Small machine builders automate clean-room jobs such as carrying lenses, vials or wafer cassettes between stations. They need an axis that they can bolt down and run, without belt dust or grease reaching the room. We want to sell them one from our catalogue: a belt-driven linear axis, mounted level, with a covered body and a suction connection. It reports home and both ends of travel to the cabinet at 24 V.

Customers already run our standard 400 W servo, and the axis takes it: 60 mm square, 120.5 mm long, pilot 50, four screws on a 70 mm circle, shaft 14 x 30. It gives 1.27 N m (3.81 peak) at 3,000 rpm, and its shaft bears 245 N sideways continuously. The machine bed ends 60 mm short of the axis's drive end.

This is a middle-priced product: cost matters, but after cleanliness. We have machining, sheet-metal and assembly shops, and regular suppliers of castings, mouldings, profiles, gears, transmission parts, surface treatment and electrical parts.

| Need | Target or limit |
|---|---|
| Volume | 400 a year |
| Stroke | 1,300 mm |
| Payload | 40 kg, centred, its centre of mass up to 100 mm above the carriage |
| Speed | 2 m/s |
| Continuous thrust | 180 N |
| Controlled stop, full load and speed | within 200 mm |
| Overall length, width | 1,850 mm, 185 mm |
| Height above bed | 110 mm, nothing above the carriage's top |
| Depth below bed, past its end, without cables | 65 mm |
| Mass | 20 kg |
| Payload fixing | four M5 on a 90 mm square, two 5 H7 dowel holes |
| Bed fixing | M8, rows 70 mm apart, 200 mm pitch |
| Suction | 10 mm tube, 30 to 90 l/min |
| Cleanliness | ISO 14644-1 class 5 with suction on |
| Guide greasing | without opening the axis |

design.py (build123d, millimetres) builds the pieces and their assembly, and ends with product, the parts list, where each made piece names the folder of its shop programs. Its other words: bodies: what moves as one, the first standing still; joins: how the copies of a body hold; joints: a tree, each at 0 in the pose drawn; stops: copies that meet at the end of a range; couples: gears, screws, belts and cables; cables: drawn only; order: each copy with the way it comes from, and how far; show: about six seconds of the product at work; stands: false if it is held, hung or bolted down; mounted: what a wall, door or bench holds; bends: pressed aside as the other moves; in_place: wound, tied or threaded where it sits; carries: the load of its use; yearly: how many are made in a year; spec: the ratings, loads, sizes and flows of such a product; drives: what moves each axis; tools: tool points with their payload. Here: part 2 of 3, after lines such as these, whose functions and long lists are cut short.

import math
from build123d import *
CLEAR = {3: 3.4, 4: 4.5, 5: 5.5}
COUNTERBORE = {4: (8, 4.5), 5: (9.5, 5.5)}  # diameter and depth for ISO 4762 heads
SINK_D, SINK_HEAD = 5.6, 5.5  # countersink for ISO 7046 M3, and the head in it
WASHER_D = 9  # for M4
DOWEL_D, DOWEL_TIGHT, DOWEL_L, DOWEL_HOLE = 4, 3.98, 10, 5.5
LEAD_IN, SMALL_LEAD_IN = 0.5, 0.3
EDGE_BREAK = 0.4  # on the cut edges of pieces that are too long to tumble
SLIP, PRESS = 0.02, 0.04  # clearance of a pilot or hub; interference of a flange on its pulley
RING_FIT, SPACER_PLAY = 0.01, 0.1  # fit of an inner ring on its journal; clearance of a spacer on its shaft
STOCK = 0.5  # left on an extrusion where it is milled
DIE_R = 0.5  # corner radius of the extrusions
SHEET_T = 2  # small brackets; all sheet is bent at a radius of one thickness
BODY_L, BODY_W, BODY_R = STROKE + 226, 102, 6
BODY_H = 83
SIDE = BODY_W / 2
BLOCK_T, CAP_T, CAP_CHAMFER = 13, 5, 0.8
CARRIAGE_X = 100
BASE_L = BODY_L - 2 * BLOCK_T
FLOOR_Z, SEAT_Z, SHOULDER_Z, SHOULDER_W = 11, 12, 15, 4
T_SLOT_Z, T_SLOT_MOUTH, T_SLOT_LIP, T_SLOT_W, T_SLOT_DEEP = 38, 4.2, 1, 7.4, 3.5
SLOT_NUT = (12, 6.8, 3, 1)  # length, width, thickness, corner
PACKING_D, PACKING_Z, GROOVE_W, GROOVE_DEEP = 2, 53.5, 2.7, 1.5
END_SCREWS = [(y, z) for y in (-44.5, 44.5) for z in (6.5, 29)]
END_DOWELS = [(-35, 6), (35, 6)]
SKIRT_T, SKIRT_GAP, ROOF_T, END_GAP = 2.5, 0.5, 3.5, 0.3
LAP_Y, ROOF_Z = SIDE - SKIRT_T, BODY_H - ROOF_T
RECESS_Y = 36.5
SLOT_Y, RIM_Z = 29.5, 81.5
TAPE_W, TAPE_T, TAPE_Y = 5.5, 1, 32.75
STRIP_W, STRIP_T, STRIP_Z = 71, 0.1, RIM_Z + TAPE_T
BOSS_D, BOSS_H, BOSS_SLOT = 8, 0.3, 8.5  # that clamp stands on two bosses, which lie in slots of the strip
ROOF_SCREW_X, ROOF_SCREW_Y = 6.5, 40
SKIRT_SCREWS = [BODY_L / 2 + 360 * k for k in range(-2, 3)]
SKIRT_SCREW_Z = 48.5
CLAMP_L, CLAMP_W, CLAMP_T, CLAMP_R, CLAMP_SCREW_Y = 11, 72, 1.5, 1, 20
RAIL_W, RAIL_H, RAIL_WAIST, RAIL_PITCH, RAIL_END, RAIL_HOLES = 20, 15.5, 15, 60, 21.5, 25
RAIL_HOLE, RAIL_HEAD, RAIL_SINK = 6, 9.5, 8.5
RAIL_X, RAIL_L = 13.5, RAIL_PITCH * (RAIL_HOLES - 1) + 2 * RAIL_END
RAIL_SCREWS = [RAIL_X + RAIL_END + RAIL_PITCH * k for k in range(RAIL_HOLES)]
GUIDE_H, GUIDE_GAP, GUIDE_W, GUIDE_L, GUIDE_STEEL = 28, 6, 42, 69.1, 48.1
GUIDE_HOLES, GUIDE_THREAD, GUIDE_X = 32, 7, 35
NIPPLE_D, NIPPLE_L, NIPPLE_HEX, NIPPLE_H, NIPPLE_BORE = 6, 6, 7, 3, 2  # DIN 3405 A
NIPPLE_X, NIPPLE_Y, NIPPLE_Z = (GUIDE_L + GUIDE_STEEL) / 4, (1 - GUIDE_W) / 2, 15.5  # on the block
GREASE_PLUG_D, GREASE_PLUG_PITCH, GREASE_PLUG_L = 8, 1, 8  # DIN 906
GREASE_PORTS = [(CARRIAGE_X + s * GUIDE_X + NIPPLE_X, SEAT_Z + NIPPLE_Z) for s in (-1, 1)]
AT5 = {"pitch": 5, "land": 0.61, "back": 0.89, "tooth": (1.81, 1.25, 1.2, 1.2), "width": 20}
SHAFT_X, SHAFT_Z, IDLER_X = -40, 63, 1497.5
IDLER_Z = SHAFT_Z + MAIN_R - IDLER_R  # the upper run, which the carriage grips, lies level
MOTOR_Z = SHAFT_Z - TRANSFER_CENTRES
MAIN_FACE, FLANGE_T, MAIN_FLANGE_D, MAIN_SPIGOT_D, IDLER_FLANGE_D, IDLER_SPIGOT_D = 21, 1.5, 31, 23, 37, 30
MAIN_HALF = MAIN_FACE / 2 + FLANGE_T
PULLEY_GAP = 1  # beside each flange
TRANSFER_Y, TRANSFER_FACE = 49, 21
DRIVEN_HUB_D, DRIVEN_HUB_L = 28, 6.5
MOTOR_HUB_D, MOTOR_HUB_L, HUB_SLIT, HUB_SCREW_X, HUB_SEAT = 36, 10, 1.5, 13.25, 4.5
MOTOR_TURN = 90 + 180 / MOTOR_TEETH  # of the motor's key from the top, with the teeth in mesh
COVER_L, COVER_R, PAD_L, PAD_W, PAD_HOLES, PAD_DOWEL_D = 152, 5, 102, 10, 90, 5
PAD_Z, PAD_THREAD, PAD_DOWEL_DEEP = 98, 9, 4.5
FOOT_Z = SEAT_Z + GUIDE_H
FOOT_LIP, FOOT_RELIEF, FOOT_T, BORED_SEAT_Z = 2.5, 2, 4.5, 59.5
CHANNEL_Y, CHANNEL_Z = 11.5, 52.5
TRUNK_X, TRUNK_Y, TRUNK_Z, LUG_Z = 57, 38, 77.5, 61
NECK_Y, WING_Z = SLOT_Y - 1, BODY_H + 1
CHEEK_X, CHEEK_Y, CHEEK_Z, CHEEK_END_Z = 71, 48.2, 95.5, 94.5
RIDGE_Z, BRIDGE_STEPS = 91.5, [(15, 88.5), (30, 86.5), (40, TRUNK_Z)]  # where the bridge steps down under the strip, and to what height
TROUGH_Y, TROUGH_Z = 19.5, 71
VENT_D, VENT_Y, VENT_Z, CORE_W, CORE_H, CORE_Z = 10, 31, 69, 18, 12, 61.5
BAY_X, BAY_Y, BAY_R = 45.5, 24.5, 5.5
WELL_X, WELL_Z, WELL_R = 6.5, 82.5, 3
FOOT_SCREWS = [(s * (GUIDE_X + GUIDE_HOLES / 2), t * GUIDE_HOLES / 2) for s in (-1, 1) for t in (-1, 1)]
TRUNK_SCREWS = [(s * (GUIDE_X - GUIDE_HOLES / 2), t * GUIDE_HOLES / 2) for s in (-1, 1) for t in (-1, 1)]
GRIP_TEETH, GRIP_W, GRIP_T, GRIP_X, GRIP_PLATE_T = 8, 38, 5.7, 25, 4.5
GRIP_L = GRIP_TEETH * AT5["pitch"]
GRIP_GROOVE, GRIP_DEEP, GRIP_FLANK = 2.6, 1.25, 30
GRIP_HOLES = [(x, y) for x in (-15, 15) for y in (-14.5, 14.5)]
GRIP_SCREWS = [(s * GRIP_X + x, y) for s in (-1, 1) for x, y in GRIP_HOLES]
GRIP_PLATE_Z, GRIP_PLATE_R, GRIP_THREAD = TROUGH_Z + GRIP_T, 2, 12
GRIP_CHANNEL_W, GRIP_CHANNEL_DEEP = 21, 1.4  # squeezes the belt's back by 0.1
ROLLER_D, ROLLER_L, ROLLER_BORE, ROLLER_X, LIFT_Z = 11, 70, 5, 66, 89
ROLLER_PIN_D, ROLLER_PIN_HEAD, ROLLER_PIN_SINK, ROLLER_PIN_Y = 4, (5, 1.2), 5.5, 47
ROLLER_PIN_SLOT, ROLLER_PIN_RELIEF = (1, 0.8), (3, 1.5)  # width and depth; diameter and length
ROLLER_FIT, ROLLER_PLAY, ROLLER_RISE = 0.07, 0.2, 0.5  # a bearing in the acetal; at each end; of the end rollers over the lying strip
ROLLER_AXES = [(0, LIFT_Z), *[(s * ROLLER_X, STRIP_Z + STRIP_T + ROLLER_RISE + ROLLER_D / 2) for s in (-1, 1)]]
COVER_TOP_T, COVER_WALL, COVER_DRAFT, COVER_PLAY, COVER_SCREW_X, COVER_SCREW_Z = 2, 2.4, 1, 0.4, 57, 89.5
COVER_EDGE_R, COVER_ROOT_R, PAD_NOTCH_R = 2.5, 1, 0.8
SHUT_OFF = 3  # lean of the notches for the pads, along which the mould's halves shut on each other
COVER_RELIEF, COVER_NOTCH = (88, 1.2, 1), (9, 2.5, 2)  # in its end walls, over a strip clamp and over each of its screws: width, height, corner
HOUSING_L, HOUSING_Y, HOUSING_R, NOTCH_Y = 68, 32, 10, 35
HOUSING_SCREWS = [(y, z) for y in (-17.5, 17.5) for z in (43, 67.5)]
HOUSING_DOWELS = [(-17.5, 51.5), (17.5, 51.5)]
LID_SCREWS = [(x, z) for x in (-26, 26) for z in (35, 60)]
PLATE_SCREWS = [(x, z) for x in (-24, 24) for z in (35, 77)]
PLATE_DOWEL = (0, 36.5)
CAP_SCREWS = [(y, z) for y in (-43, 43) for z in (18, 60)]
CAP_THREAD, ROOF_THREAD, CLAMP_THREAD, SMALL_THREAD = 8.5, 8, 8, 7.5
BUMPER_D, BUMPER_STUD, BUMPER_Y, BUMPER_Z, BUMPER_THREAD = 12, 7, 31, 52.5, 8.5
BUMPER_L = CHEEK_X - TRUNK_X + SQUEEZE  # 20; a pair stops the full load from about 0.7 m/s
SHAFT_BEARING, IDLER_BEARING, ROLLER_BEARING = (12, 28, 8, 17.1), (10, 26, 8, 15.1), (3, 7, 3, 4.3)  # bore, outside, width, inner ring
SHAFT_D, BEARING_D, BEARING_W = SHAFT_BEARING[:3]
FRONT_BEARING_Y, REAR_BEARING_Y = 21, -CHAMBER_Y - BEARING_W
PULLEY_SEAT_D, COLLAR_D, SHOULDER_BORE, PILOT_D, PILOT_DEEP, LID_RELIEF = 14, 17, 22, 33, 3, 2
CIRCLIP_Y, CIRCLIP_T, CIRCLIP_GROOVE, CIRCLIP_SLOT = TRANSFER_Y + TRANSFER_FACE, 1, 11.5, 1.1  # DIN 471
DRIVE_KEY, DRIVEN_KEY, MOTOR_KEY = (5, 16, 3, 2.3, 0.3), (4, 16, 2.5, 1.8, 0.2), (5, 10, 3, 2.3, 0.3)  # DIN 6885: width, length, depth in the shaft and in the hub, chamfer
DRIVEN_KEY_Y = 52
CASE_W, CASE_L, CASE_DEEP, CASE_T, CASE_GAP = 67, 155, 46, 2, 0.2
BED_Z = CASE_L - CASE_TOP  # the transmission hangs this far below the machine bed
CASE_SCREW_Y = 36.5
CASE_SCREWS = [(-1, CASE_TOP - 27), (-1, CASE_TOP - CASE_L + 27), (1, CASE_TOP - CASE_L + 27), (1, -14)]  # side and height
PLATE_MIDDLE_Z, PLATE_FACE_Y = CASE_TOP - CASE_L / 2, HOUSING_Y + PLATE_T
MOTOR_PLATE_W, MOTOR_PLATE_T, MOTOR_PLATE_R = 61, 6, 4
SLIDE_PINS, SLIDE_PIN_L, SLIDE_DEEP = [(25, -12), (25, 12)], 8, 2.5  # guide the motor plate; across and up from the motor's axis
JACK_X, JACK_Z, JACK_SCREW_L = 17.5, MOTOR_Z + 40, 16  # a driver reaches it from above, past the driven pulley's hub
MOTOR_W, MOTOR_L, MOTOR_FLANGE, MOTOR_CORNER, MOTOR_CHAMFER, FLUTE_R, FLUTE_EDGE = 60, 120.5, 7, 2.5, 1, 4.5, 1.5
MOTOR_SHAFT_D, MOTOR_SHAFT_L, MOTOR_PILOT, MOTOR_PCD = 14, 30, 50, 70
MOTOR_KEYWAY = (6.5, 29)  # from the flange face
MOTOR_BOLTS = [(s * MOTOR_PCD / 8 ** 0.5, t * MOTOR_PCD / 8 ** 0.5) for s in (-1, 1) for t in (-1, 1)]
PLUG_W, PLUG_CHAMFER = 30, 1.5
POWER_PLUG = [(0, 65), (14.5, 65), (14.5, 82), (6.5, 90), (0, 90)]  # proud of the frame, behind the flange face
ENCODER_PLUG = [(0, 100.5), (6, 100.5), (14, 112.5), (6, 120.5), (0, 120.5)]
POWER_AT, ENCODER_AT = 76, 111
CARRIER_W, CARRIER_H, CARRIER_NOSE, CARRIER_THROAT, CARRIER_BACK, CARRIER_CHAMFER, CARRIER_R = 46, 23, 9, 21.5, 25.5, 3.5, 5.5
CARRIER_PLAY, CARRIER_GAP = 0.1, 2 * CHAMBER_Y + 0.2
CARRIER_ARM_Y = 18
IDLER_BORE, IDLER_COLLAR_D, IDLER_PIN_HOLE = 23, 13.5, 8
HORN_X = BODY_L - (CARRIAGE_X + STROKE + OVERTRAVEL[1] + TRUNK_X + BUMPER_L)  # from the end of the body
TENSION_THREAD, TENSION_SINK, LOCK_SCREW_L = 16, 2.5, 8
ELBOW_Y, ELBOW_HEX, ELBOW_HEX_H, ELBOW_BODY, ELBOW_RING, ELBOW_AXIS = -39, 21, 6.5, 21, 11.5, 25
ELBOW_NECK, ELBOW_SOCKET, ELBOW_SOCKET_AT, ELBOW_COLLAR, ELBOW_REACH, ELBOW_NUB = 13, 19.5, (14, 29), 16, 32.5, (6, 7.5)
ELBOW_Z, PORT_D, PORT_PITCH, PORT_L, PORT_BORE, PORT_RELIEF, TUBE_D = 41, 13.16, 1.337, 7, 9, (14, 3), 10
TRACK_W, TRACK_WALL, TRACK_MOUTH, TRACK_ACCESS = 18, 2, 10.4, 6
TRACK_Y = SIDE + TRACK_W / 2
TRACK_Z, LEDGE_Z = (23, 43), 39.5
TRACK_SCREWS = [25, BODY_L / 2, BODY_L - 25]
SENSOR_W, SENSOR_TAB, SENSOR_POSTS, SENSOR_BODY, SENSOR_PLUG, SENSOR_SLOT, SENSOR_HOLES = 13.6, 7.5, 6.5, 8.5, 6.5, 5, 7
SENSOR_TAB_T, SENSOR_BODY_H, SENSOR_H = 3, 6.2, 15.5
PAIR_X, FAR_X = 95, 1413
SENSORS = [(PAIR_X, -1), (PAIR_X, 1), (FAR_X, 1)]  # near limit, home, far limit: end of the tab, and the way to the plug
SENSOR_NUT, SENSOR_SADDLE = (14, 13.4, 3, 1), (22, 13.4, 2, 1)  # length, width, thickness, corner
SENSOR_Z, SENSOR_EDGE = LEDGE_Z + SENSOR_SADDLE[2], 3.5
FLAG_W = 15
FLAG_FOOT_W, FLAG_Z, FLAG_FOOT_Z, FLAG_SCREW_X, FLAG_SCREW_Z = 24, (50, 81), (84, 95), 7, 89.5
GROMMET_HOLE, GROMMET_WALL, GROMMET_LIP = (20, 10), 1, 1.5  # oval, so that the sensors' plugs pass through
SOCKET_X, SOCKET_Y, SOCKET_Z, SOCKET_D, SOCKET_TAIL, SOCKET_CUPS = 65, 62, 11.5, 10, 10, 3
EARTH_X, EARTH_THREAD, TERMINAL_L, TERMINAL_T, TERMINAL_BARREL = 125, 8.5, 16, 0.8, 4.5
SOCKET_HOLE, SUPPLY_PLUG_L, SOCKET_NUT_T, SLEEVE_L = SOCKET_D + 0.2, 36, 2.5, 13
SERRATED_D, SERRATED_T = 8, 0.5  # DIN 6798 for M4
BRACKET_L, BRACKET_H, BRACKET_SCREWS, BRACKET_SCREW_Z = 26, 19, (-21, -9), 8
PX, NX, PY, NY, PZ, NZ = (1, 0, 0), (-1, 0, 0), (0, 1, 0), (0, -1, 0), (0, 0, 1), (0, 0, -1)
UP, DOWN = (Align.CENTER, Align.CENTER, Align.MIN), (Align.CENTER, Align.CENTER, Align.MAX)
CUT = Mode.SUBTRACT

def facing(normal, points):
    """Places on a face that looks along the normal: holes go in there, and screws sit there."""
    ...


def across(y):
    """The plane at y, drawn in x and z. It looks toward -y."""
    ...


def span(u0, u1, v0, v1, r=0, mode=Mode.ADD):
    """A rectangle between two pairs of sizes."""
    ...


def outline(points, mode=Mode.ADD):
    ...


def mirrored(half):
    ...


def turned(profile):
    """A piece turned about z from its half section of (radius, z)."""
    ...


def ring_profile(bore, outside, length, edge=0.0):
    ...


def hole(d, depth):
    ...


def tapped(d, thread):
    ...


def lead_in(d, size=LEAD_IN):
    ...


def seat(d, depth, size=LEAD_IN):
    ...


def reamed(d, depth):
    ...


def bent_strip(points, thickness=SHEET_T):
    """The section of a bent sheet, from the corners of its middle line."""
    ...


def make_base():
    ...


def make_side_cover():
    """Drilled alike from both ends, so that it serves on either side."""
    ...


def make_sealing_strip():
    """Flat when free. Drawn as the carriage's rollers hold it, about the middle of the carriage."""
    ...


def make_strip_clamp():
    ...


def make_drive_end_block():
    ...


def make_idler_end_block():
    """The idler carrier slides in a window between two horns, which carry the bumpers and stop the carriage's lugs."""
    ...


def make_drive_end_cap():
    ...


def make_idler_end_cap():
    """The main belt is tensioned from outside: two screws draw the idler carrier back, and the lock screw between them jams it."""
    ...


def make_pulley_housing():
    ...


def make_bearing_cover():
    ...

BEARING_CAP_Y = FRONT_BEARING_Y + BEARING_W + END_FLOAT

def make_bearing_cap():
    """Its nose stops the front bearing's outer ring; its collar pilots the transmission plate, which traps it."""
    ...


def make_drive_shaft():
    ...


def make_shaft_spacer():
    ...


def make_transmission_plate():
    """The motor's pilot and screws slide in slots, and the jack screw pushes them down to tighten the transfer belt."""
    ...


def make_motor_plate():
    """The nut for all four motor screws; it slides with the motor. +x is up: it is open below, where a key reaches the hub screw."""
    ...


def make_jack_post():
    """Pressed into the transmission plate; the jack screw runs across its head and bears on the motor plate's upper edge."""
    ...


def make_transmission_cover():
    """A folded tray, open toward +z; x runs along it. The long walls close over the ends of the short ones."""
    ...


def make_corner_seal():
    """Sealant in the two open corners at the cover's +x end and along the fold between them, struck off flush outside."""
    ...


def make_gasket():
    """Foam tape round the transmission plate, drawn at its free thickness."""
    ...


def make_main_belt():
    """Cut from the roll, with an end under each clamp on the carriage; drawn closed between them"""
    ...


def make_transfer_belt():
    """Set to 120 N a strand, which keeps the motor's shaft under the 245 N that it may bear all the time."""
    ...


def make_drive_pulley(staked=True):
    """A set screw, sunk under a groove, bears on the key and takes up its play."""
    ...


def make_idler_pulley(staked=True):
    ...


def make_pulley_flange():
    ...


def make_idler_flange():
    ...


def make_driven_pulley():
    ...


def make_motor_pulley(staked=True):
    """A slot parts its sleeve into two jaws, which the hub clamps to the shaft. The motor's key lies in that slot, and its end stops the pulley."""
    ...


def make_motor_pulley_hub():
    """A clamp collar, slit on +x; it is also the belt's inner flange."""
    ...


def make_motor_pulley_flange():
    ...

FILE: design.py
# ---------------------------------------------------------------- idler

def make_idler_carrier():
    """A fork about the idler's axis, open toward -x."""
    with BuildPart() as carrier:
        with Locations(((CARRIER_BACK - CARRIER_NOSE) / 2, 0, 0)):
            Box(CARRIER_BACK + CARRIER_NOSE, CARRIER_W, CARRIER_H)
        chamfer(carrier.edges().filter_by(Axis.X), CARRIER_CHAMFER)
        with BuildSketch():
            span(-2 * CARRIER_NOSE, CARRIER_THROAT, -CARRIER_GAP / 2, CARRIER_GAP / 2, CARRIER_R)
        extrude(amount=CARRIER_H, both=True, mode=CUT)
        for s in (-1, 1):
            with Locations(*facing((0, s, 0), [(0, s * CARRIER_W / 2, 0)])):
                seat(IDLER_PIN_HOLE, CARRIER_W / 2)
            with Locations((0, s * CARRIER_ARM_Y, CARRIER_H / 2)):
                hole(4, CARRIER_H / 2)
            with Locations(*facing(PX, [(CARRIER_BACK, s * CARRIER_ARM_Y, 0)])):
                tapped(4, TENSION_THREAD)
    return carrier.part


def pin_profile(d, length, edge):
    return [(0, 0), (d / 2 - edge, 0), (d / 2, edge), (d / 2, length - edge), (d / 2 - edge, length), (0, length)]


IDLER_PIN_D, IDLER_PIN_L = IDLER_PIN_HOLE - SLIP, CARRIER_W - 1


def make_idler_pin():
    return turned(pin_profile(IDLER_PIN_D, IDLER_PIN_L, LEAD_IN))


def idler_bush_profile():
    """From its nose; z = 0 is the collar's shoulder."""
    bore, journal, collar, nose, e = IDLER_PIN_HOLE / 2, (IDLER_BEARING[0] + RING_FIT) / 2, IDLER_COLLAR_D / 2, -IDLER_BEARING[2], SMALL_LEAD_IN
    return [(bore + e, nose), (journal - e, nose), (journal, nose + e), (journal, 0), (collar, 0), (collar, PULLEY_GAP), (bore + e, PULLEY_GAP), (bore, PULLEY_GAP - e), (bore, nose + e)]


def make_idler_bush():
    """Pressed into a bearing's inner ring; its collar keeps the pulley clear of the fork."""
    return turned(idler_bush_profile())


# ---------------------------------------------------------------- carriage: x = 0 is its middle

def carriage_section():
    """The extrusion, with stock on its foot and pads. The belt returns through the channel underneath."""
    pad, foot = SIDE - PAD_W, GUIDE_W / 2
    with BuildSketch() as section:
        outline(mirrored([(CHANNEL_Y, CHANNEL_Z), (CHANNEL_Y, FOOT_Z - STOCK), (foot + SHOULDER_W, FOOT_Z - STOCK), (foot + SHOULDER_W, FOOT_Z + FOOT_RELIEF),
                          (TRUNK_Y, FOOT_Z + FOOT_RELIEF), (TRUNK_Y, TRUNK_Z), (NECK_Y, TRUNK_Z), (NECK_Y, WING_Z), (SIDE, WING_Z), (SIDE, PAD_Z + STOCK), (pad, PAD_Z + STOCK),
                          (pad, CHEEK_Z), (RECESS_Y, CHEEK_Z), (RECESS_Y, RIDGE_Z), (TROUGH_Y, RIDGE_Z), (TROUGH_Y, TROUGH_Z)]))
        span(-foot - SHOULDER_W, STOCK - foot, FOOT_Z - FOOT_LIP, FOOT_Z)
        fillet(section.vertices(), DIE_R)
        with Locations((-VENT_Y, VENT_Z), (VENT_Y, VENT_Z)):  # air passes through instead of being pumped at the strip
            Circle(VENT_D / 2, mode=CUT)
        with Locations((0, CORE_Z)):
            RectangleRounded(CORE_W, CORE_H, 3, mode=CUT)
    return section.sketch


def make_carriage():
    far, top = 2 * CHEEK_X, PAD_Z + 1
    with BuildPart() as carriage:
        extrude(Plane.YZ * carriage_section(), amount=CHEEK_X, both=True)
        with BuildSketch(Plane.YZ):  # milled seat and shoulder for the ball blocks, and the pads
            span(-GUIDE_W / 2, SIDE, FOOT_Z - FOOT_LIP - 1, FOOT_Z)
            span(-BODY_W, BODY_W, PAD_Z, top)
        extrude(amount=far, both=True, mode=CUT)
        for s in (-1, 1):
            with BuildSketch(Plane.XZ):  # the bumpers meet the trunk under its stop lugs, and the pads end short of the cover
                span(s * TRUNK_X, s * far, FOOT_Z - FOOT_LIP - 1, LUG_Z)
                span(s * PAD_L / 2, s * far, CHEEK_END_Z, top)
            extrude(amount=BODY_W, both=True, mode=CUT)
            for x, z in BRIDGE_STEPS:
                with BuildSketch(Plane.XY.offset(z)):
                    span(s * x, s * far, -RECESS_Y, RECESS_Y, BAY_R)
                extrude(amount=top, mode=CUT)
            with BuildSketch(Plane.XY.offset(TRUNK_Z)):  # room for the cover's skirt
                for t in (-1, 1):
                    span(s * PAD_L / 2, s * far, t * CHEEK_Y, t * BODY_W)
            extrude(amount=top, mode=CUT)
            with BuildSketch(Plane.XY.offset(FOOT_Z + FOOT_T)):  # bay for the idler and the outer screws
                span(s * BAY_X, s * far, -BAY_Y, BAY_Y, BAY_R)
            extrude(amount=top, mode=CUT)
        with BuildSketch(Plane.XY.offset(WELL_Z)):  # well for the lifting roller
            span(-WELL_X, WELL_X, -RECESS_Y, RECESS_Y, WELL_R)
        extrude(amount=top, mode=CUT)
        with Locations(*[(x, y, top) for x, y in FOOT_SCREWS + TRUNK_SCREWS]):
            hole(CLEAR[5], top)
        with Locations(*[(x, y, top) for x, y in TRUNK_SCREWS]):
            hole(COUNTERBORE[5][0], top - BORED_SEAT_Z)
        with Locations(*[(x, y, TROUGH_Z) for x, y in GRIP_SCREWS]):
            tapped(4, GRIP_THREAD)
        with Locations((0, 0, PAD_Z)):
            with GridLocations(PAD_HOLES, PAD_HOLES, 2, 2):
                tapped(5, PAD_THREAD)
            with GridLocations(1, PAD_HOLES, 1, 2):
                reamed(PAD_DOWEL_D, PAD_DOWEL_DEEP)
        for t in (-1, 1):
            with Locations(*facing((0, t, 0), [(x, t * SIDE, z) for x, z in ROLLER_AXES])):
                hole(ROLLER_PIN_D, SIDE - RECESS_Y)
                hole(ROLLER_PIN_SINK, SIDE - ROLLER_PIN_Y)
            with Locations(*facing((0, t, 0), [(s * COVER_SCREW_X, t * CHEEK_Y, COVER_SCREW_Z) for s in (-1, 1)])):
                tapped(3, SMALL_THREAD)
        with Locations(*facing(PY, [(s * FLAG_SCREW_X, SIDE, FLAG_SCREW_Z) for s in (-1, 1)])):
            tapped(3, CAP_THREAD)
    return carriage.part


COVER_H = CHEEK_Z + COVER_TOP_T - WING_Z
COVER_SCREW_Y = SIDE - (COVER_SCREW_Z - WING_Z) * math.tan(math.radians(COVER_DRAFT))


def cover_outside():
    with BuildPart() as shape:
        with BuildSketch():
            RectangleRounded(COVER_L, BODY_W, COVER_R)
        extrude(amount=COVER_H, taper=COVER_DRAFT)
        fillet(shape.faces().sort_by(Axis.Z)[-1].edges(), COVER_EDGE_R)
    return shape.part


def pad_notches():
    """They leave the pads bare, and widen toward the cover's rim."""
    with BuildPart() as notches:
        with BuildSketch(Plane.XY.offset(COVER_H)):
            with GridLocations(1, BODY_W, 1, 2):
                RectangleRounded(PAD_L + 2 * COVER_PLAY, 2 * (PAD_W + COVER_PLAY), PAD_NOTCH_R)
        extrude(amount=-COVER_H, taper=-SHUT_OFF)
    return notches.part


def cover_room():
    """The inside of the carriage cover."""
    with BuildPart() as room:
        with BuildSketch():
            RectangleRounded(COVER_L - 2 * COVER_WALL, BODY_W - 2 * COVER_WALL, COVER_R - COVER_WALL)
        extrude(amount=COVER_H - COVER_TOP_T, taper=COVER_DRAFT)
        fillet(room.faces().sort_by(Axis.Z)[-1].edges(), COVER_ROOT_R)
        with BuildSketch(Plane.YZ):  # an end wall passes over the strip clamp while the bumpers are squeezed
            for y, (wide, high, corner) in ((0, COVER_RELIEF), (-CLAMP_SCREW_Y, COVER_NOTCH), (CLAMP_SCREW_Y, COVER_NOTCH)):
                span(y - wide / 2, y + wide / 2, -high, high, corner)
        extrude(amount=COVER_L, both=True)
    return room.part


def make_carriage_cover():
    with BuildPart() as cover:
        add(cover_outside())
        add(cover_room(), mode=CUT)
        add(pad_notches(), mode=CUT)
        for t in (-1, 1):
            with Locations(*facing((0, t, 0), [(s * COVER_SCREW_X, t * (COVER_SCREW_Y + 0.1), COVER_SCREW_Z - WING_Z) for s in (-1, 1)])):
                hole(CLEAR[3], 2 * COVER_WALL)
                lead_in(CLEAR[3], (SINK_D - CLEAR[3]) / 2 + 0.1)
    return cover.part


def make_belt_clamp():
    """Its grooves take the belt's teeth."""
    mouth = GRIP_GROOVE / 2 + GRIP_DEEP * math.tan(math.radians(GRIP_FLANK))
    with BuildPart() as clamp:
        Box(GRIP_L, GRIP_W, GRIP_T, align=UP)
        with BuildSketch(Plane.XZ):
            with Locations((0, GRIP_T)):
                with GridLocations(AT5["pitch"], 1, GRIP_TEETH, 1):
                    Polygon(*mirrored([(GRIP_GROOVE / 2, -GRIP_DEEP), (mouth, 0)]), align=None)
        extrude(amount=GRIP_W, both=True, mode=CUT)
        with Locations(*[(x, y, GRIP_T) for x, y in GRIP_HOLES]):
            hole(CLEAR[4], GRIP_T)
    return clamp.part


def make_belt_clamp_plate():
    """It bears on the clamp beside the belt; its channel centres the belt and holds it in the grooves."""
    with BuildPart() as plate:
        with BuildSketch():
            RectangleRounded(GRIP_L, GRIP_W, GRIP_PLATE_R)
            with Locations(*GRIP_HOLES):
                Circle(CLEAR[4] / 2, mode=CUT)
        extrude(amount=GRIP_PLATE_T)
        Box(GRIP_L, GRIP_CHANNEL_W, GRIP_CHANNEL_DEEP, align=UP, mode=CUT)
    return plate.part


def roller_end():
    r, half, e = (ROLLER_BEARING[1] - ROLLER_FIT) / 2, ROLLER_L / 2, SMALL_LEAD_IN
    return [(ROLLER_D / 2, half - e), (ROLLER_D / 2 - e, half), (r + e, half), (r, half - e), (r, half - ROLLER_BEARING[2]), (ROLLER_BORE / 2, half - ROLLER_BEARING[2])]


def make_strip_roller():
    return turned(roller_end() + [(r, -z) for r, z in reversed(roller_end())])


def roller_pin_profile():
    """From its tip; z = 0 is the underside of the head."""
    journal, shank, head, e = (ROLLER_BEARING[0] - RING_FIT) / 2, ROLLER_PIN_D / 2, ROLLER_PIN_HEAD[0] / 2, SMALL_LEAD_IN
    shoulder = ROLLER_L / 2 + ROLLER_PLAY - ROLLER_PIN_Y
    tip = shoulder - ROLLER_BEARING[2]
    return [(0, tip), (journal - e, tip), (journal, tip + e), (journal, shoulder), (shank - e, shoulder), (shank, shoulder + e), (shank, 0), (head, 0), (head, ROLLER_PIN_HEAD[1]), (0, ROLLER_PIN_HEAD[1])]


def make_roller_pin():
    """Screwed into a cheek of the carriage up to its head, M4; its tip carries one bearing of a roller."""
    with BuildPart() as pin:
        add(turned(roller_pin_profile()))
        with BuildSketch():  # thread relief
            Circle(ROLLER_PIN_D)
            Circle(ROLLER_PIN_RELIEF[0] / 2, mode=CUT)
        extrude(amount=-ROLLER_PIN_RELIEF[1], mode=CUT)
        with Locations((0, 0, ROLLER_PIN_HEAD[1])):
            Box(ROLLER_PIN_SINK, *ROLLER_PIN_SLOT, align=DOWN, mode=CUT)
    return pin.part


# ---------------------------------------------------------------- sensor rail and its fittings

def sensor_rail_section():
    """A channel about y = 0: the sensors lie on its two ledges, and their nuts and leads beneath."""
    out, inside, mouth = TRACK_W / 2, TRACK_W / 2 - TRACK_WALL, TRACK_MOUTH / 2
    with BuildSketch() as section:
        outline(mirrored([(out, TRACK_Z[0]), (out, TRACK_Z[1]), (inside, TRACK_Z[1]), (inside, LEDGE_Z), (mouth, LEDGE_Z), (mouth, LEDGE_Z - TRACK_WALL),
                          (inside, LEDGE_Z - TRACK_WALL), (inside, TRACK_Z[0] + TRACK_WALL)]))
        fillet([v for v in section.vertices() if abs(abs(v.X) - inside) > 0.01 or not TRACK_Z[0] + TRACK_WALL + 0.01 < v.Y < TRACK_Z[1] - 0.01], DIE_R)
    return section.sketch


def make_sensor_rail():
    with BuildPart() as rail:
        extrude(Plane.YZ * sensor_rail_section(), amount=BODY_L, dir=PX)
        with Locations(*facing(PY, [(x, TRACK_W / 2, T_SLOT_Z) for x in TRACK_SCREWS])):
            seat(TRACK_ACCESS, TRACK_W - TRACK_WALL, EDGE_BREAK)
            hole(CLEAR[3], TRACK_W)
        with BuildSketch(Plane.XY.offset(TRACK_Z[0])):  # the leads leave under the two near sensors
            with Locations((PAIR_X, 0)):
                SlotOverall(*GROMMET_HOLE)
        extrude(amount=TRACK_WALL, mode=CUT)
        for plane, face in ((Plane.XY, TRACK_W / 2), (Plane.XZ, TRACK_Z[0])):  # the sawn ends are broken along the outer wall and the floor
            with BuildSketch(plane):
                with Locations((0, face), (BODY_L, face)):
                    RegularPolygon(EDGE_BREAK, 4)
            extrude(amount=TRACK_Z[1], both=True, mode=CUT)
    return rail.part


def sensor_plate(size, d):
    """x = 0 is the line of the sensor's screws."""
    length, width, thickness, corner = size
    with BuildPart() as plate:
        with BuildSketch():
            span(-SENSOR_EDGE, length - SENSOR_EDGE, -width / 2, width / 2, corner)
            with GridLocations(1, SENSOR_HOLES, 1, 2):
                Circle(d / 2, mode=CUT)
        extrude(amount=thickness)
    return plate.part


def make_sensor_nut():
    return sensor_plate(SENSOR_NUT, 3)


def make_sensor_saddle():
    """Bridges the rail's mouth, so that the sensor's plastic tab is clamped on solid metal."""
    return sensor_plate(SENSOR_SADDLE, CLEAR[3])


def make_slot_nut():
    with BuildPart() as nut:
        with BuildSketch():
            RectangleRounded(*SLOT_NUT[:2], SLOT_NUT[3])
            Circle(3 / 2, mode=CUT)
        extrude(amount=-SLOT_NUT[2])
    return nut.part


def make_sensor_flag():
    """y = 0 is the side of the carriage. It steps out at 45 degrees to the sensors' slots."""
    foot, blade, step = SHEET_T / 2, TRACK_Y - SIDE, FLAG_Z[1]
    with BuildPart() as flag:
        extrude(Plane.YZ * bent_strip([(foot, FLAG_FOOT_Z[1]), (foot, step), (blade, step - blade + foot), (blade, FLAG_Z[0])]), amount=FLAG_W / 2, both=True)
        with BuildSketch(Plane.XZ):
            span(-FLAG_FOOT_W / 2, FLAG_FOOT_W / 2, *FLAG_FOOT_Z, SHEET_T)
        extrude(amount=-SHEET_T)
        with Locations(*facing(PY, [(s * FLAG_SCREW_X, SHEET_T, FLAG_SCREW_Z) for s in (-1, 1)])):
            hole(CLEAR[3], SHEET_T)
    return flag.part


def make_socket_bracket():
    """y = 0 is the side of the base, x = 0 the face that takes the socket. Lies under the sensor rail"""
    with BuildPart() as bracket:
        extrude(bent_strip([(-BRACKET_L, SHEET_T / 2), (SHEET_T / 2, SHEET_T / 2), (SHEET_T / 2, TRACK_W)]), amount=BRACKET_H / 2, both=True)
        with Locations(*facing(PY, [(x, SHEET_T, BRACKET_SCREW_Z - SOCKET_Z) for x in BRACKET_SCREWS])):
            hole(CLEAR[3], SHEET_T)
        with Locations(*facing(NX, [(0, SOCKET_Y - SIDE, 0)])):
            hole(SOCKET_HOLE, SHEET_T)
    return bracket.part


# ---------------------------------------------------------------- bought units

def rail_section(play=0.0):
    w, n, h = RAIL_W / 2 + play, RAIL_WAIST / 2 + play, RAIL_H
    with BuildSketch(Plane.YZ) as section:
        outline(mirrored([(w, -play), (w, 0.4 * h), (n, 0.55 * h), (n, 0.66 * h), (w, 0.8 * h), (w, h - 1 + play), (w - 1, h + play)]))
    return section.sketch


def make_guide_rail():
    with BuildPart() as rail:
        extrude(rail_section(), amount=RAIL_L, dir=PX)
        with Locations(*[(x - RAIL_X, 0, RAIL_H) for x in RAIL_SCREWS]):
            CounterBoreHole(RAIL_HOLE / 2, RAIL_HEAD / 2, RAIL_SINK)
    return rail.part


def make_ball_block():
    with BuildPart() as block:
        with Locations((0, 0, GUIDE_GAP)):
            Box(GUIDE_STEEL, GUIDE_W, GUIDE_H - GUIDE_GAP, align=UP)
            chamfer(block.edges().filter_by(Axis.X).group_by(Axis.Z)[-1], LEAD_IN)
            Box(GUIDE_L, GUIDE_W - 1, GUIDE_H - GUIDE_GAP - 1, align=UP)  # end caps with wipers
        extrude(rail_section(0.05), amount=GUIDE_L, both=True, mode=CUT)
        with Locations((0, 0, GUIDE_H)):
            with GridLocations(GUIDE_HOLES, GUIDE_HOLES, 2, 2):
                hole(5, GUIDE_THREAD)
        with Locations(*facing(NY, [(NIPPLE_X, NIPPLE_Y, NIPPLE_Z)])):  # side port of the end cap
            hole(NIPPLE_D, NIPPLE_L + 1.5)
            hole(NIPPLE_BORE, -NIPPLE_Y - RAIL_WAIST / 2)
    return block.part


def make_grease_nipple():
    """Funnel type, for a gun with a needle nozzle."""
    with BuildPart() as nipple:
        with BuildSketch():
            RegularPolygon(NIPPLE_HEX / 2, 6, major_radius=False)
        extrude(amount=NIPPLE_H)
        Cylinder(NIPPLE_D / 2, NIPPLE_L, align=DOWN)
        with Locations((0, 0, NIPPLE_H)):
            hole(NIPPLE_BORE, NIPPLE_H + NIPPLE_L)
            lead_in(2 * NIPPLE_BORE, NIPPLE_BORE / 2)
    return nipple.part


def motor_socket(behind, play=0.0):
    wide, long, key = 8 + play, 4.5 + play, 2
    with BuildSketch(across(MOTOR_W / 2)) as socket:  # one corner is cut off as a key
        outline([(key - wide, -behind - long), (wide, -behind - long), (wide, long - behind), (-wide, long - behind), (-wide, key - behind - long)])
    return socket.sketch


def make_servo_motor():
    """The flange face is at z = 0, the plugs are on +y."""
    with BuildPart() as motor:
        with BuildSketch() as frame:
            Rectangle(MOTOR_W, MOTOR_W)
            chamfer(frame.vertices(), MOTOR_CORNER)
        extrude(amount=-MOTOR_L)
        with BuildSketch(Plane.XY.offset(-MOTOR_FLANGE)):  # flutes for the screws and their key
            for x, y in MOTOR_BOLTS:
                span(x - math.copysign(FLUTE_R, x), 2 * x, y - math.copysign(FLUTE_R, y), 2 * y, FLUTE_R)
        extrude(amount=-MOTOR_L, mode=CUT)
        fillet([e for e in motor.edges().filter_by(Axis.Z) if e.center().Z < -MOTOR_FLANGE and max(abs(e.center().X), abs(e.center().Y)) > MOTOR_W / 2 - 0.01], FLUTE_EDGE)
        chamfer(motor.faces().sort_by(Axis.Z)[0].edges(), MOTOR_CHAMFER)
        Cylinder(MOTOR_PILOT / 2, PILOT_DEEP, align=UP)
        chamfer(motor.faces().sort_by(Axis.Z)[-1].edges(), LEAD_IN)
        with Locations(*MOTOR_BOLTS):
            hole(CLEAR[5], MOTOR_FLANGE)
        with Locations((0, 0, PILOT_DEEP)):
            hole(MOTOR_SHAFT_D + 0.06, MOTOR_SHAFT_L + PILOT_DEEP + 0.05)
        for behind in (POWER_AT, ENCODER_AT):
            extrude(motor_socket(behind), amount=4, dir=PY)
    return motor.part


def make_motor_shaft():
    with BuildPart() as shaft:
        Cylinder((MOTOR_SHAFT_D - 0.01) / 2, 2 * MOTOR_SHAFT_L)
        chamfer(shaft.edges().filter_by(GeomType.CIRCLE), LEAD_IN)
        with BuildSketch(Plane.YZ.offset(MOTOR_SHAFT_D / 2 - MOTOR_KEY[2])):
            with Locations((0, sum(MOTOR_KEYWAY) / 2)):
                SlotOverall(MOTOR_KEYWAY[1] - MOTOR_KEYWAY[0], MOTOR_KEY[0], rotation=90)
        extrude(amount=MOTOR_KEY[2], mode=CUT)
    return shaft.part


def motor_plug(profile, behind):
    with BuildPart() as plug:
        with BuildSketch(Plane.YZ):
            outline([(MOTOR_W / 2 + proud, -back) for proud, back in profile])
        extrude(amount=PLUG_W / 2, both=True)
        chamfer([e for e in plug.edges().filter_by(Axis.X, reverse=True) if e.center().Y > MOTOR_W / 2 + 0.1], PLUG_CHAMFER)
        extrude(motor_socket(behind, 0.05), amount=4.1, dir=PY, mode=CUT)
    return plug.part


def make_power_plug():
    return motor_plug(POWER_PLUG, POWER_AT)


def make_encoder_plug():
    return motor_plug(ENCODER_PLUG, ENCODER_AT)


def sensor_pins(play=0.0):
    with BuildSketch(Plane.YZ.offset(SENSOR_TAB + SENSOR_POSTS + SENSOR_BODY)) as pins:
        with Locations((0, SENSOR_BODY_H / 2)):
            with GridLocations(2.54, 1, 4, 1):
                Rectangle(0.8 + play, 0.8 + play)
    return pins.sketch


def make_photo_sensor():
    with BuildPart() as sensor:
        with BuildSketch(Plane.XZ):
            span(0, SENSOR_TAB, 0, SENSOR_TAB_T)
            span(SENSOR_TAB, SENSOR_TAB + SENSOR_POSTS, 0, SENSOR_H)
            span(SENSOR_TAB, SENSOR_TAB + SENSOR_POSTS + SENSOR_BODY, 0, SENSOR_BODY_H)
        extrude(amount=SENSOR_W / 2, both=True)
        with Locations((0, 0, SENSOR_BODY_H)):
            Box(100, SENSOR_SLOT, SENSOR_H, align=UP, mode=CUT)
        with Locations(*[(SENSOR_TAB / 2, s * SENSOR_HOLES / 2, SENSOR_TAB_T) for s in (-1, 1)]):
            hole(CLEAR[3], SENSOR_TAB_T)
        extrude(sensor_pins(), amount=SENSOR_PLUG - 1.5)
    return sensor.part


def make_sensor_plug():
    with BuildPart() as plug:
        with Locations((SENSOR_TAB + SENSOR_POSTS + SENSOR_BODY + SENSOR_PLUG / 2, 0, 0)):
            Box(SENSOR_PLUG, SENSOR_W - 0.6, SENSOR_BODY_H, align=UP)
        chamfer(plug.edges().filter_by(Axis.Z).group_by(Axis.X)[-1], 1)
        extrude(sensor_pins(0.04), amount=SENSOR_PLUG - 1, mode=CUT)
    return plug.part


def make_sensor_socket():
    """M8, five contacts: the panel's front is at z = 0 and the plug comes from +z."""
    with BuildPart() as socket:
        add(turned([(0, -SOCKET_TAIL), (SOCKET_D / 2, -SOCKET_TAIL), (SOCKET_D / 2, 0), (6.5, 0), (6.5, 3.5), (6, 4), (4, 4), (4, -3), (2.7, -3), (2.7, 3.5), (0, 3.5)]))
        with Locations((0, 0, 3.5)):
            with PolarLocations(1.7, 5, 30, 300):
                hole(1, 6)
        with Locations((0, 0, -SOCKET_TAIL)):
            with PolarLocations(1.7, 5, 30, 300):
                Cylinder(0.6, SOCKET_CUPS, align=DOWN)
    return socket.part


def make_supply_plug():
    """Moulded on the lead to the cabinet, drawn as it sits in the socket."""
    return turned([(0, 3.6), (2.8, 3.6), (2.8, -2), (4, -2), (4, 4), (5, 4), (5, 12), (4.2, 12), (4.2, 13), (4.8, 13), (4.8, 26), (3.2, SUPPLY_PLUG_L), (0, SUPPLY_PLUG_L)])


def make_socket_nut():
    with BuildPart() as nut:
        with BuildSketch():
            RegularPolygon(13 / 2, 6, major_radius=False)
            Circle(SOCKET_D / 2, mode=CUT)
        extrude(amount=SOCKET_NUT_T)
    return nut.part


def make_socket_sleeve():
    """Shrunk over the socket's tail, its solder cups and the ends of the three leads."""
    r, neck, wall = SOCKET_D / 2 + SLIP, SOCKET_D / 2 - 1, 0.8
    return turned([(r, 0), (r + wall, 0), (r + wall, SLEEVE_L / 2), (neck + wall, SLEEVE_L), (neck, SLEEVE_L), (r, SLEEVE_L / 2)])

def make_serrated_washer():
    """Drawn flat and without its teeth"""
    return turned(ring_profile(4.3, SERRATED_D, SERRATED_T))


def make_earth_terminal():
    """A crimped ring terminal; its lead leaves toward +x."""
    with BuildPart() as terminal:
        with BuildSketch():
            Circle(WASHER_D / 2)
            span(0, TERMINAL_L / 2, -1.5, 1.5)
            Circle(CLEAR[4] / 2, mode=CUT)
        extrude(amount=TERMINAL_T)
        with Locations(*facing(PX, [(TERMINAL_L, 0, TERMINAL_BARREL / 2)])):
            Cylinder(TERMINAL_BARREL / 2, TERMINAL_L / 2 + 1, align=DOWN)
    return terminal.part


def make_grommet():
    with BuildPart() as grommet:
        for z, high, beyond in ((-GROMMET_LIP, GROMMET_LIP, GROMMET_LIP), (0, TRACK_WALL, 0), (TRACK_WALL, GROMMET_LIP, GROMMET_LIP)):
            with BuildSketch(Plane.XY.offset(z)):
                SlotOverall(*[size + 2 * beyond for size in GROMMET_HOLE])
                SlotOverall(*[size - 2 * GROMMET_WALL for size in GROMMET_HOLE], mode=CUT)
            extrude(amount=high)
        faces = grommet.faces().sort_by(Axis.Z)
        chamfer(faces[0].outer_wire().edges() + faces[-1].outer_wire().edges(), 1)
    return grommet.part


def elbow_stud():
    with BuildPart() as stud:
        with BuildSketch():
            RegularPolygon(ELBOW_HEX / 2, 6, major_radius=False, rotation=15)
        extrude(amount=ELBOW_HEX_H)
        corner = ELBOW_HEX / math.sqrt(3)
        add(turned([(0, 0), (corner, 0), (corner, ELBOW_HEX_H - 1), (ELBOW_HEX / 2 - 0.2, ELBOW_HEX_H), (0, ELBOW_HEX_H)]), mode=Mode.INTERSECT)
        add(turned([(0, -PORT_L), (PORT_D / 2 - 0.8, -PORT_L), (PORT_D / 2, 0.8 - PORT_L), (PORT_D / 2, ELBOW_HEX_H), (ELBOW_BODY / 2 - 1, ELBOW_HEX_H), (ELBOW_BODY / 2 - 1, ELBOW_HEX_H + 1.5),
                    (ELBOW_BODY / 2, ELBOW_HEX_H + 1.5), (ELBOW_BODY / 2, ELBOW_RING - 0.4), (ELBOW_BODY / 2 - 0.4, ELBOW_RING), (0, ELBOW_RING)]))
        Hole(PORT_BORE / 2)
    return stud.part


def make_suction_elbow():
    """The tube goes in from +x."""
    neck, socket, collar, (start, end) = ELBOW_NECK / 2, ELBOW_SOCKET / 2, ELBOW_COLLAR / 2, ELBOW_SOCKET_AT
    tube_end = Plane((0, 0, ELBOW_AXIS), z_dir=PX)
    with BuildPart() as body:
        add(elbow_stud())
        add(turned([(0, ELBOW_RING), (ELBOW_BODY / 2 - 0.4, ELBOW_RING), (ELBOW_BODY / 2, ELBOW_RING + 0.4), (ELBOW_BODY / 2, ELBOW_AXIS - 1), (ELBOW_BODY / 2 - 1, ELBOW_AXIS), (0, ELBOW_AXIS)]))
        with BuildSketch(Plane.XZ.shift_origin((0, 0, ELBOW_AXIS))):
            with BuildLine():
                RadiusArc((-neck, 0), (0, neck), neck)
                Polyline((0, neck), (start - 1, neck), (start, socket - 1), (start + 2, socket), (end - 1, socket), (end, socket - 1), (end, collar - 1.5), (end + 1, collar - 1.5),
                         (end + 1, collar), (ELBOW_REACH, collar), (ELBOW_REACH, 0), (-neck, 0))
            make_face()
        revolve(axis=Axis((0, 0, ELBOW_AXIS), PX))
        with Locations((0, 0, ELBOW_AXIS)):
            Cylinder(ELBOW_NUB[0] / 2, ELBOW_NUB[1], align=UP)
            hole(PORT_BORE, ELBOW_AXIS)
        with Locations(tube_end.offset(ELBOW_REACH).location):
            hole(PORT_BORE - 1, ELBOW_REACH)
            hole(TUBE_D + 0.1, ELBOW_REACH - start)
    return body.part


def make_bumper():
    r = BUMPER_D / 2
    return turned([(0, -BUMPER_STUD), (1.6, -BUMPER_STUD), (2, 0.4 - BUMPER_STUD), (2, 0), (r, 0), (r, BUMPER_L - 1.5), (r - 1.5, BUMPER_L), (0, BUMPER_L)])


def make_packing():
    with BuildPart() as cord:
        with BuildSketch(Plane.YZ):
            Circle(PACKING_D / 2)
        extrude(amount=BASE_L)
    return cord.part


def make_magnetic_tape():
    with BuildPart() as tape:
        Box(BODY_L - 2 * END_GAP, TAPE_W, TAPE_T, align=(Align.MIN, Align.CENTER, Align.MIN))
    return tape.part


# ---------------------------------------------------------------- standard parts

def screw(d, length, head, socket, deep, start=0.0):
    """head: its half section from the shank to the top; socket: across flats, or None for a cross recess."""
    tip = 0.12 * d
    with BuildPart() as part:
        add(turned([(0, -length), (d / 2 - tip, -length), (d / 2, tip - length), (d / 2, start), *head, (0, head[-1][1])]))
        with BuildSketch(Plane.XY.offset(head[-1][1])):
            if socket:
                RegularPolygon(socket / 2, 6, major_radius=False)
            else:
                Rectangle(0.9 * d, 0.22 * d)
                Rectangle(0.22 * d, 0.9 * d)
        extrude(amount=-deep, mode=CUT)
    return part.part


def make_cap_screw(d, length):
    r, key = {4: (3.5, 3), 5: (4.25, 4)}[d]
    return screw(d, length, [(r, 0), (r, 0.9 * d), (0.9 * r, d)], key, 0.55 * d)


def make_button_screw(d, length):
    r, high, key = {3: (2.85, 1.65, 2), 4: (3.8, 2.2, 2.5)}[d]
    return screw(d, length, [(r, 0), (r, 0.15 * high), (0.91 * r, 0.4 * high), (0.7 * r, 0.75 * high), (0.41 * r, high)], key, 0.65 * high)


def make_pan_screw(length):
    return screw(3, length, [(2.8, 0), (2.8, 1.1), (2.4, 1.9), (1.6, 2.4)], None, 1.5)


def make_countersunk_screw(length):
    return screw(3, length, [(SINK_HEAD / 2, -0.05)], None, 1.5, start=1.5 - SINK_D / 2)


def make_set_screw(d, length):
    return screw(d, length, [(d / 2 - 0.3, 0)], d / 2, d / 2, start=-0.3)


def make_grease_plug():
    """Its thread tapers 1:16, and binds with its end flush; drawn parallel"""
    return make_set_screw(GREASE_PLUG_D, GREASE_PLUG_L)


def make_dowel(length=DOWEL_L):
    return turned(pin_profile(DOWEL_D, length, 0.4))


def make_inner_ring(bearing):
    return turned(ring_profile(bearing[0], bearing[3], bearing[2]))


def make_outer_ring(bearing):
    return turned(ring_profile(bearing[3] + 0.04 * (bearing[1] - bearing[0]), bearing[1], bearing[2]))


def make_key(size):
    with BuildPart() as key:
        with BuildSketch():
            SlotOverall(size[1], size[0])
        extrude(amount=size[0])
        chamfer(key.faces().sort_by(Axis.Z)[0].edges() + key.faces().sort_by(Axis.Z)[-1].edges(), size[4])
    return key.part


def make_circlip():
    inner = CIRCLIP_GROOVE / 2
    with BuildPart() as ring:
        with BuildSketch():
            with Locations((0, 0.36)):
                Circle(inner + 1.44)
            span(-5.05, 5.05, -0.6 * inner, -2 * inner)  # lugs
            Circle(inner + 3.3, mode=Mode.INTERSECT)
            Circle(inner, mode=CUT)
            span(-1.65, 1.65, 0, -2 * inner, mode=CUT)
            with Locations((-3.35, -6.55), (3.35, -6.55)):
                Circle(0.85, mode=CUT)
        extrude(amount=CIRCLIP_T)
    return ring.part


def on_axis(x, z, y=0.0):
    """A place on a cross shaft: the piece's z points along +y, its x up."""
    return Plane((x, y, z), x_dir=PZ, z_dir=PY).location


def turned_over(x, z, y):
    return Plane((x, y, z), x_dir=PZ, z_dir=NY).location


if __name__ == "__main__":
    bed = Pos(0, 0, BED_Z)
    near, far = bed, bed * Location((BODY_L, 0, 0), (0, 0, 180))
    head, carriage = bed * Pos(SHAFT_X, 0, 0), bed * Pos(CARRIAGE_X, 0, 0)
    motor = bed * on_axis(SHAFT_X, MOTOR_Z, HOUSING_Y)
    rotor = motor * Rot(0, 0, MOTOR_TURN)
    hub = bed * on_axis(SHAFT_X, MOTOR_Z, TRANSFER_Y - MOTOR_HUB_L) * Rot(0, 0, 90)
    shaft = bed * Plane((SHAFT_X, 0, SHAFT_Z), x_dir=NX, z_dir=PY).location  # its keys and set screws face away from the body
    elbow = bed * Plane((BODY_L + CAP_T, ELBOW_Y, ELBOW_Z), x_dir=PY, z_dir=PX).location
    sensors = [bed * Location((x, TRACK_Y, SENSOR_Z), (0, 0, 90 - 90 * way)) for x, way in SENSORS]
    rollers = [(CARRIAGE_X + x, z) for x, z in ROLLER_AXES]
    roller_bearings = [bed * on_axis(x, z, y) for x, z in rollers for y in (-ROLLER_L / 2, ROLLER_L / 2 - ROLLER_BEARING[2])]
    idler_bearings = [bed * on_axis(IDLER_X, IDLER_Z, y) for y in (-MAIN_HALF, MAIN_HALF - IDLER_BEARING[2])]
    shaft_bearings = [bed * on_axis(SHAFT_X, SHAFT_Z, y) for y in (REAR_BEARING_Y, FRONT_BEARING_Y)]
    grips = [CARRIAGE_X - GRIP_X, CARRIAGE_X + GRIP_X]
    sides, ends = (-1, 1), (near, far)
    clamps = [near * Pos(CLAMP_L / 2, 0, STRIP_Z + STRIP_T), far * Pos(CLAMP_L / 2, 0, STRIP_Z + BOSS_H)]
    case = bed * turned_over(SHAFT_X, PLATE_MIDDLE_Z, HOUSING_Y + CASE_DEEP)

    m5x10, m5x12, m5x16, m5x20, m5x22, m5x25 = [make_cap_screw(5, length) for length in (10, 12, 16, 20, 22, 25)]
    m4x12, m4x20 = make_cap_screw(4, 12), make_cap_screw(4, 20)
    sunk_8, sunk_12, pan_10 = make_countersunk_screw(8), make_countersunk_screw(12), make_pan_screw(10)
    button_3x6, button_3x8, button_3x10, button_4x8, button_4x16, button_4x20 = [make_button_screw(*size) for size in ((3, 6), (3, 8), (3, 10), (4, 8), (4, 16), (4, 20))]
    set_6, dowel, slide_pin, bumper = make_set_screw(4, 6), make_dowel(), make_dowel(SLIDE_PIN_L), make_bumper()
    side_cover, tape, packing, strip_clamp = make_side_cover(), make_magnetic_tape(), make_packing(), make_strip_clamp()
    flange, idler_flange, nipple, grease_plug = make_pulley_flange(), make_idler_flange(), make_grease_nipple(), make_grease_plug()
    ball_block, belt_clamp, clamp_plate, idler_bush = make_ball_block(), make_belt_clamp(), make_belt_clamp_plate(), make_idler_bush()
    roller, roller_pin, corner_seal = make_strip_roller(), make_roller_pin(), make_corner_seal()
    sensor, sensor_plug, saddle, sensor_nut, slot_nut = make_photo_sensor(), make_sensor_plug(), make_sensor_saddle(), make_sensor_nut(), make_slot_nut()

    assembly = Compound(children=[
        bed * Pos(BLOCK_T, 0, 0) * make_base(),  # Base-1
        bed * Pos(RAIL_X, 0, SEAT_Z) * make_guide_rail(),  # Guide rail-1
        *[bed * Pos(x, 0, SEAT_Z + RAIL_H - RAIL_SINK) * m5x16 for x in RAIL_SCREWS],  # Rail screw
        *[bed * place * grease_plug for place in facing(NY, [(x, -SIDE, z) for x, z in GREASE_PORTS])],  # Grease plug
        *[bed * Pos(BLOCK_T, s * (LAP_Y - GROOVE_DEEP + PACKING_D / 2), PACKING_Z) * packing for s in sides],  # Packing
        *[end * side_cover for end in (far, near)],  # Side cover
        *[bed * Pos(END_GAP, s * TAPE_Y, RIM_Z) * tape for s in sides],  # Magnetic tape
        *[end * Pos(ROOF_SCREW_X, s * ROOF_SCREW_Y, BODY_H) * button_3x10 for end in ends for s in sides],  # Roof screw
        *[bed * place * sunk_8 for s in sides for place in facing((0, s, 0), [(x, s * SIDE, SKIRT_SCREW_Z) for x in SKIRT_SCREWS])],  # Skirt screw
        bed * Pos(CARRIAGE_X, 0, STRIP_Z) * make_sealing_strip(),  # Sealing strip-1
        *[place * strip_clamp for place in clamps],  # Strip clamp
        *[place * Pos(0, s * CLAMP_SCREW_Y, CLAMP_T) * button_4x8 for place in clamps for s in sides],  # Strip screw

        near * make_drive_end_block(),  # Drive end block-1
        far * make_idler_end_block(),  # Idler end block-1
        near * make_drive_end_cap(),  # Drive end cap-1
        far * make_idler_end_cap(),  # Idler end cap-1
        *[end * place * dowel for end in ends for place in facing(PX, [(BLOCK_T - DOWEL_L / 2, y, z) for y, z in END_DOWELS])],  # End dowel
        *[end * place * m5x20 for end in ends for place in facing(NX, [(COUNTERBORE[5][1], y, z) for y, z in END_SCREWS])],  # End screw
        *[end * place * sunk_12 for end in ends for place in facing(NX, [(-CAP_T, y, z) for y, z in CAP_SCREWS])],  # Cap screw
        *[end * place * bumper for end, x in ((near, BLOCK_T), (far, HORN_X)) for place in facing(PX, [(x, s * BUMPER_Y, BUMPER_Z) for s in sides])],  # Bumper
        elbow * make_suction_elbow(),  # Suction elbow-1

        head * make_pulley_housing(),  # Pulley housing-1
        *[bed * place * dowel for place in facing(PX, [(-CAP_T - DOWEL_L / 2, y, z) for y, z in HOUSING_DOWELS])],  # Housing dowel
        *[bed * place * m4x20 for place in facing(PX, [(BLOCK_T - COUNTERBORE[4][1], y, z) for y, z in HOUSING_SCREWS])],  # Housing screw
        head * make_bearing_cover(),  # Bearing cover-1
        *[head * place * m4x12 for place in facing(NY, [(x, COUNTERBORE[4][1] - HOUSING_Y, z) for x, z in LID_SCREWS])],  # Bearing cover screw
        shaft * make_drive_shaft(),  # Drive shaft-1
        *[place * make_inner_ring(SHAFT_BEARING) for place in shaft_bearings],  # Shaft bearing inner
        *[place * make_outer_ring(SHAFT_BEARING) for place in shaft_bearings],  # Shaft bearing outer
        shaft * Location((PULLEY_SEAT_D / 2 - DRIVE_KEY[2], 0, 0), (0, 90, 0)) * make_key(DRIVE_KEY),  # Drive key-1
        shaft * make_drive_pulley(),  # Drive pulley-1
        shaft * Location((PULLEY_SEAT_D / 2 - DRIVE_KEY[2] + DRIVE_KEY[0] + 3, 0, 0), (0, 90, 0)) * make_set_screw(3, 3),  # Pulley screw-1
        *[bed * place * flange for s in sides for place in facing((0, s, 0), [(SHAFT_X, s * MAIN_FACE / 2, SHAFT_Z)])],  # Pulley flange
        bed * on_axis(SHAFT_X, SHAFT_Z, BEARING_CAP_Y) * make_bearing_cap(),  # Bearing cap-1
        bed * on_axis(SHAFT_X, SHAFT_Z, FRONT_BEARING_Y + BEARING_W) * make_shaft_spacer(),  # Shaft spacer-1
        shaft * Location((SHAFT_D / 2 - DRIVEN_KEY[2], 0, DRIVEN_KEY_Y), (0, 90, 0)) * make_key(DRIVEN_KEY),  # Driven key-1
        shaft * Pos(0, 0, TRANSFER_Y) * make_driven_pulley(),  # Driven pulley-1
        shaft * Location((SHAFT_D / 2 - DRIVEN_KEY[2] + DRIVEN_KEY[0] + 6, 0, TRANSFER_Y - DRIVEN_HUB_L / 2), (0, 90, 0)) * set_6,  # Set screw-1
        bed * on_axis(SHAFT_X, SHAFT_Z, CIRCLIP_Y) * make_circlip(),  # Circlip-1
        bed * Plane((SHAFT_X, 0, SHAFT_Z), x_dir=(IDLER_X - SHAFT_X, 0, IDLER_Z - SHAFT_Z), z_dir=NY).location * make_main_belt(),  # Main belt-1

        head * make_transmission_plate(),  # Transmission plate-1
        head * on_axis(*PLATE_DOWEL, HOUSING_Y - DOWEL_L / 2) * dowel,  # Plate dowel-1
        *[head * place * m5x12 for place in facing(PY, [(x, PLATE_FACE_Y - COUNTERBORE[5][1], z) for x, z in PLATE_SCREWS])],  # Plate screw
        head * on_axis(JACK_X, JACK_Z, PLATE_FACE_Y) * make_jack_post(),  # Jack post-1
        head * Pos(JACK_X, PLATE_FACE_Y + MOTOR_PLATE_T / 2, MOTOR_Z + MOTOR_PLATE_W / 2 + JACK_SCREW_L) * make_set_screw(3, JACK_SCREW_L),  # Jack screw-1
        motor * make_servo_motor(),  # Servo motor-1
        rotor * make_motor_shaft(),  # Motor shaft-1
        motor * make_power_plug(),  # Power plug-1
        motor * make_encoder_plug(),  # Encoder plug-1
        bed * on_axis(SHAFT_X, MOTOR_Z, PLATE_FACE_Y) * make_motor_plate(),  # Motor plate-1
        *[head * turned_over(x, MOTOR_Z + z, PLATE_FACE_Y + MOTOR_PLATE_T) * slide_pin for x, z in SLIDE_PINS],  # Slide pin
        *[motor * place * m5x22 for place in facing(NZ, [(x, y, -MOTOR_FLANGE) for x, y in MOTOR_BOLTS])],  # Motor screw
        rotor * Location((MOTOR_SHAFT_D / 2 - MOTOR_KEY[2], 0, MOTOR_KEYWAY[0] + MOTOR_KEY[1] / 2), (0, 90, 0)) * make_key(MOTOR_KEY),  # Motor key-1
        rotor * Pos(0, 0, TRANSFER_Y - HOUSING_Y) * make_motor_pulley(),  # Motor pulley-1
        hub * make_motor_pulley_hub(),  # Motor pulley hub-1
        hub * facing(PY, [(HUB_SCREW_X, HUB_SEAT, MOTOR_HUB_L / 2)])[0] * make_cap_screw(4, 14),  # Hub screw-1
        bed * on_axis(SHAFT_X, MOTOR_Z, TRANSFER_Y + TRANSFER_FACE) * make_motor_pulley_flange(),  # Motor pulley flange-1
        bed * Plane((SHAFT_X, TRANSFER_Y + TRANSFER_FACE / 2, SHAFT_Z), x_dir=NZ, z_dir=PY).location * make_transfer_belt(),  # Transfer belt-1
        bed * turned_over(SHAFT_X, PLATE_MIDDLE_Z, PLATE_FACE_Y) * make_gasket(),  # Gasket-1
        case * make_transmission_cover(),  # Transmission cover-1
        *[case * Rot(0, 0, turn) * corner_seal for turn in (0, 180)],  # Corner seal
        *[head * facing((s, 0, 0), [(s * CASE_W / 2, CASE_SCREW_Y, z)])[0] * sunk_8 for s, z in CASE_SCREWS],  # Transmission cover screw

        bed * Pos(IDLER_X, 0, IDLER_Z) * make_idler_carrier(),  # Idler carrier-1
        bed * on_axis(IDLER_X, IDLER_Z) * make_idler_pulley(),  # Idler pulley-1
        *[bed * place * idler_flange for s in sides for place in facing((0, s, 0), [(IDLER_X, s * MAIN_FACE / 2, IDLER_Z)])],  # Idler flange
        *[place * make_inner_ring(IDLER_BEARING) for place in idler_bearings],  # Idler bearing inner
        *[place * make_outer_ring(IDLER_BEARING) for place in idler_bearings],  # Idler bearing outer
        bed * on_axis(IDLER_X, IDLER_Z, -IDLER_PIN_L / 2) * make_idler_pin(),  # Idler pin-1
        *[bed * place * idler_bush for s in sides for place in facing((0, s, 0), [(IDLER_X, s * MAIN_HALF, IDLER_Z)])],  # Idler bush
        *[bed * Pos(IDLER_X, s * CARRIER_ARM_Y, IDLER_Z + IDLER_PIN_D / 2 + 6) * set_6 for s in sides],  # Set screw
        *[bed * place * button_4x16 for place in facing(PX, [(BODY_L + CAP_T - TENSION_SINK, s * CARRIER_ARM_Y, IDLER_Z) for s in sides])],  # Tension screw
        bed * facing(PX, [(IDLER_X + CARRIER_BACK + LOCK_SCREW_L, 0, IDLER_Z)])[0] * make_set_screw(5, LOCK_SCREW_L),  # Lock screw-1

        *[bed * Pos(CARRIAGE_X + s * GUIDE_X, 0, SEAT_Z) * ball_block for s in sides],  # Ball block
        *[bed * place * nipple for place in facing(NY, [(x, NIPPLE_Y, z) for x, z in GREASE_PORTS])],  # Grease nipple
        carriage * make_carriage(),  # Carriage-1
        *[carriage * Pos(x, y, FOOT_Z + FOOT_T) * m5x10 for x, y in FOOT_SCREWS],  # Foot screw
        *[carriage * Pos(x, y, BORED_SEAT_Z) * m5x25 for x, y in TRUNK_SCREWS],  # Trunk screw
        *[bed * Pos(x, 0, TROUGH_Z) * belt_clamp for x in grips],  # Belt clamp
        *[bed * Pos(x, 0, GRIP_PLATE_Z) * clamp_plate for x in grips],  # Belt clamp plate
        *[carriage * Pos(x, y, GRIP_PLATE_Z + GRIP_PLATE_T) * button_4x20 for x, y in GRIP_SCREWS],  # Belt clamp screw
        *[bed * on_axis(x, z) * roller for x, z in rollers],  # Strip roller
        *[place * make_inner_ring(ROLLER_BEARING) for place in roller_bearings],  # Roller bearing inner
        *[place * make_outer_ring(ROLLER_BEARING) for place in roller_bearings],  # Roller bearing outer
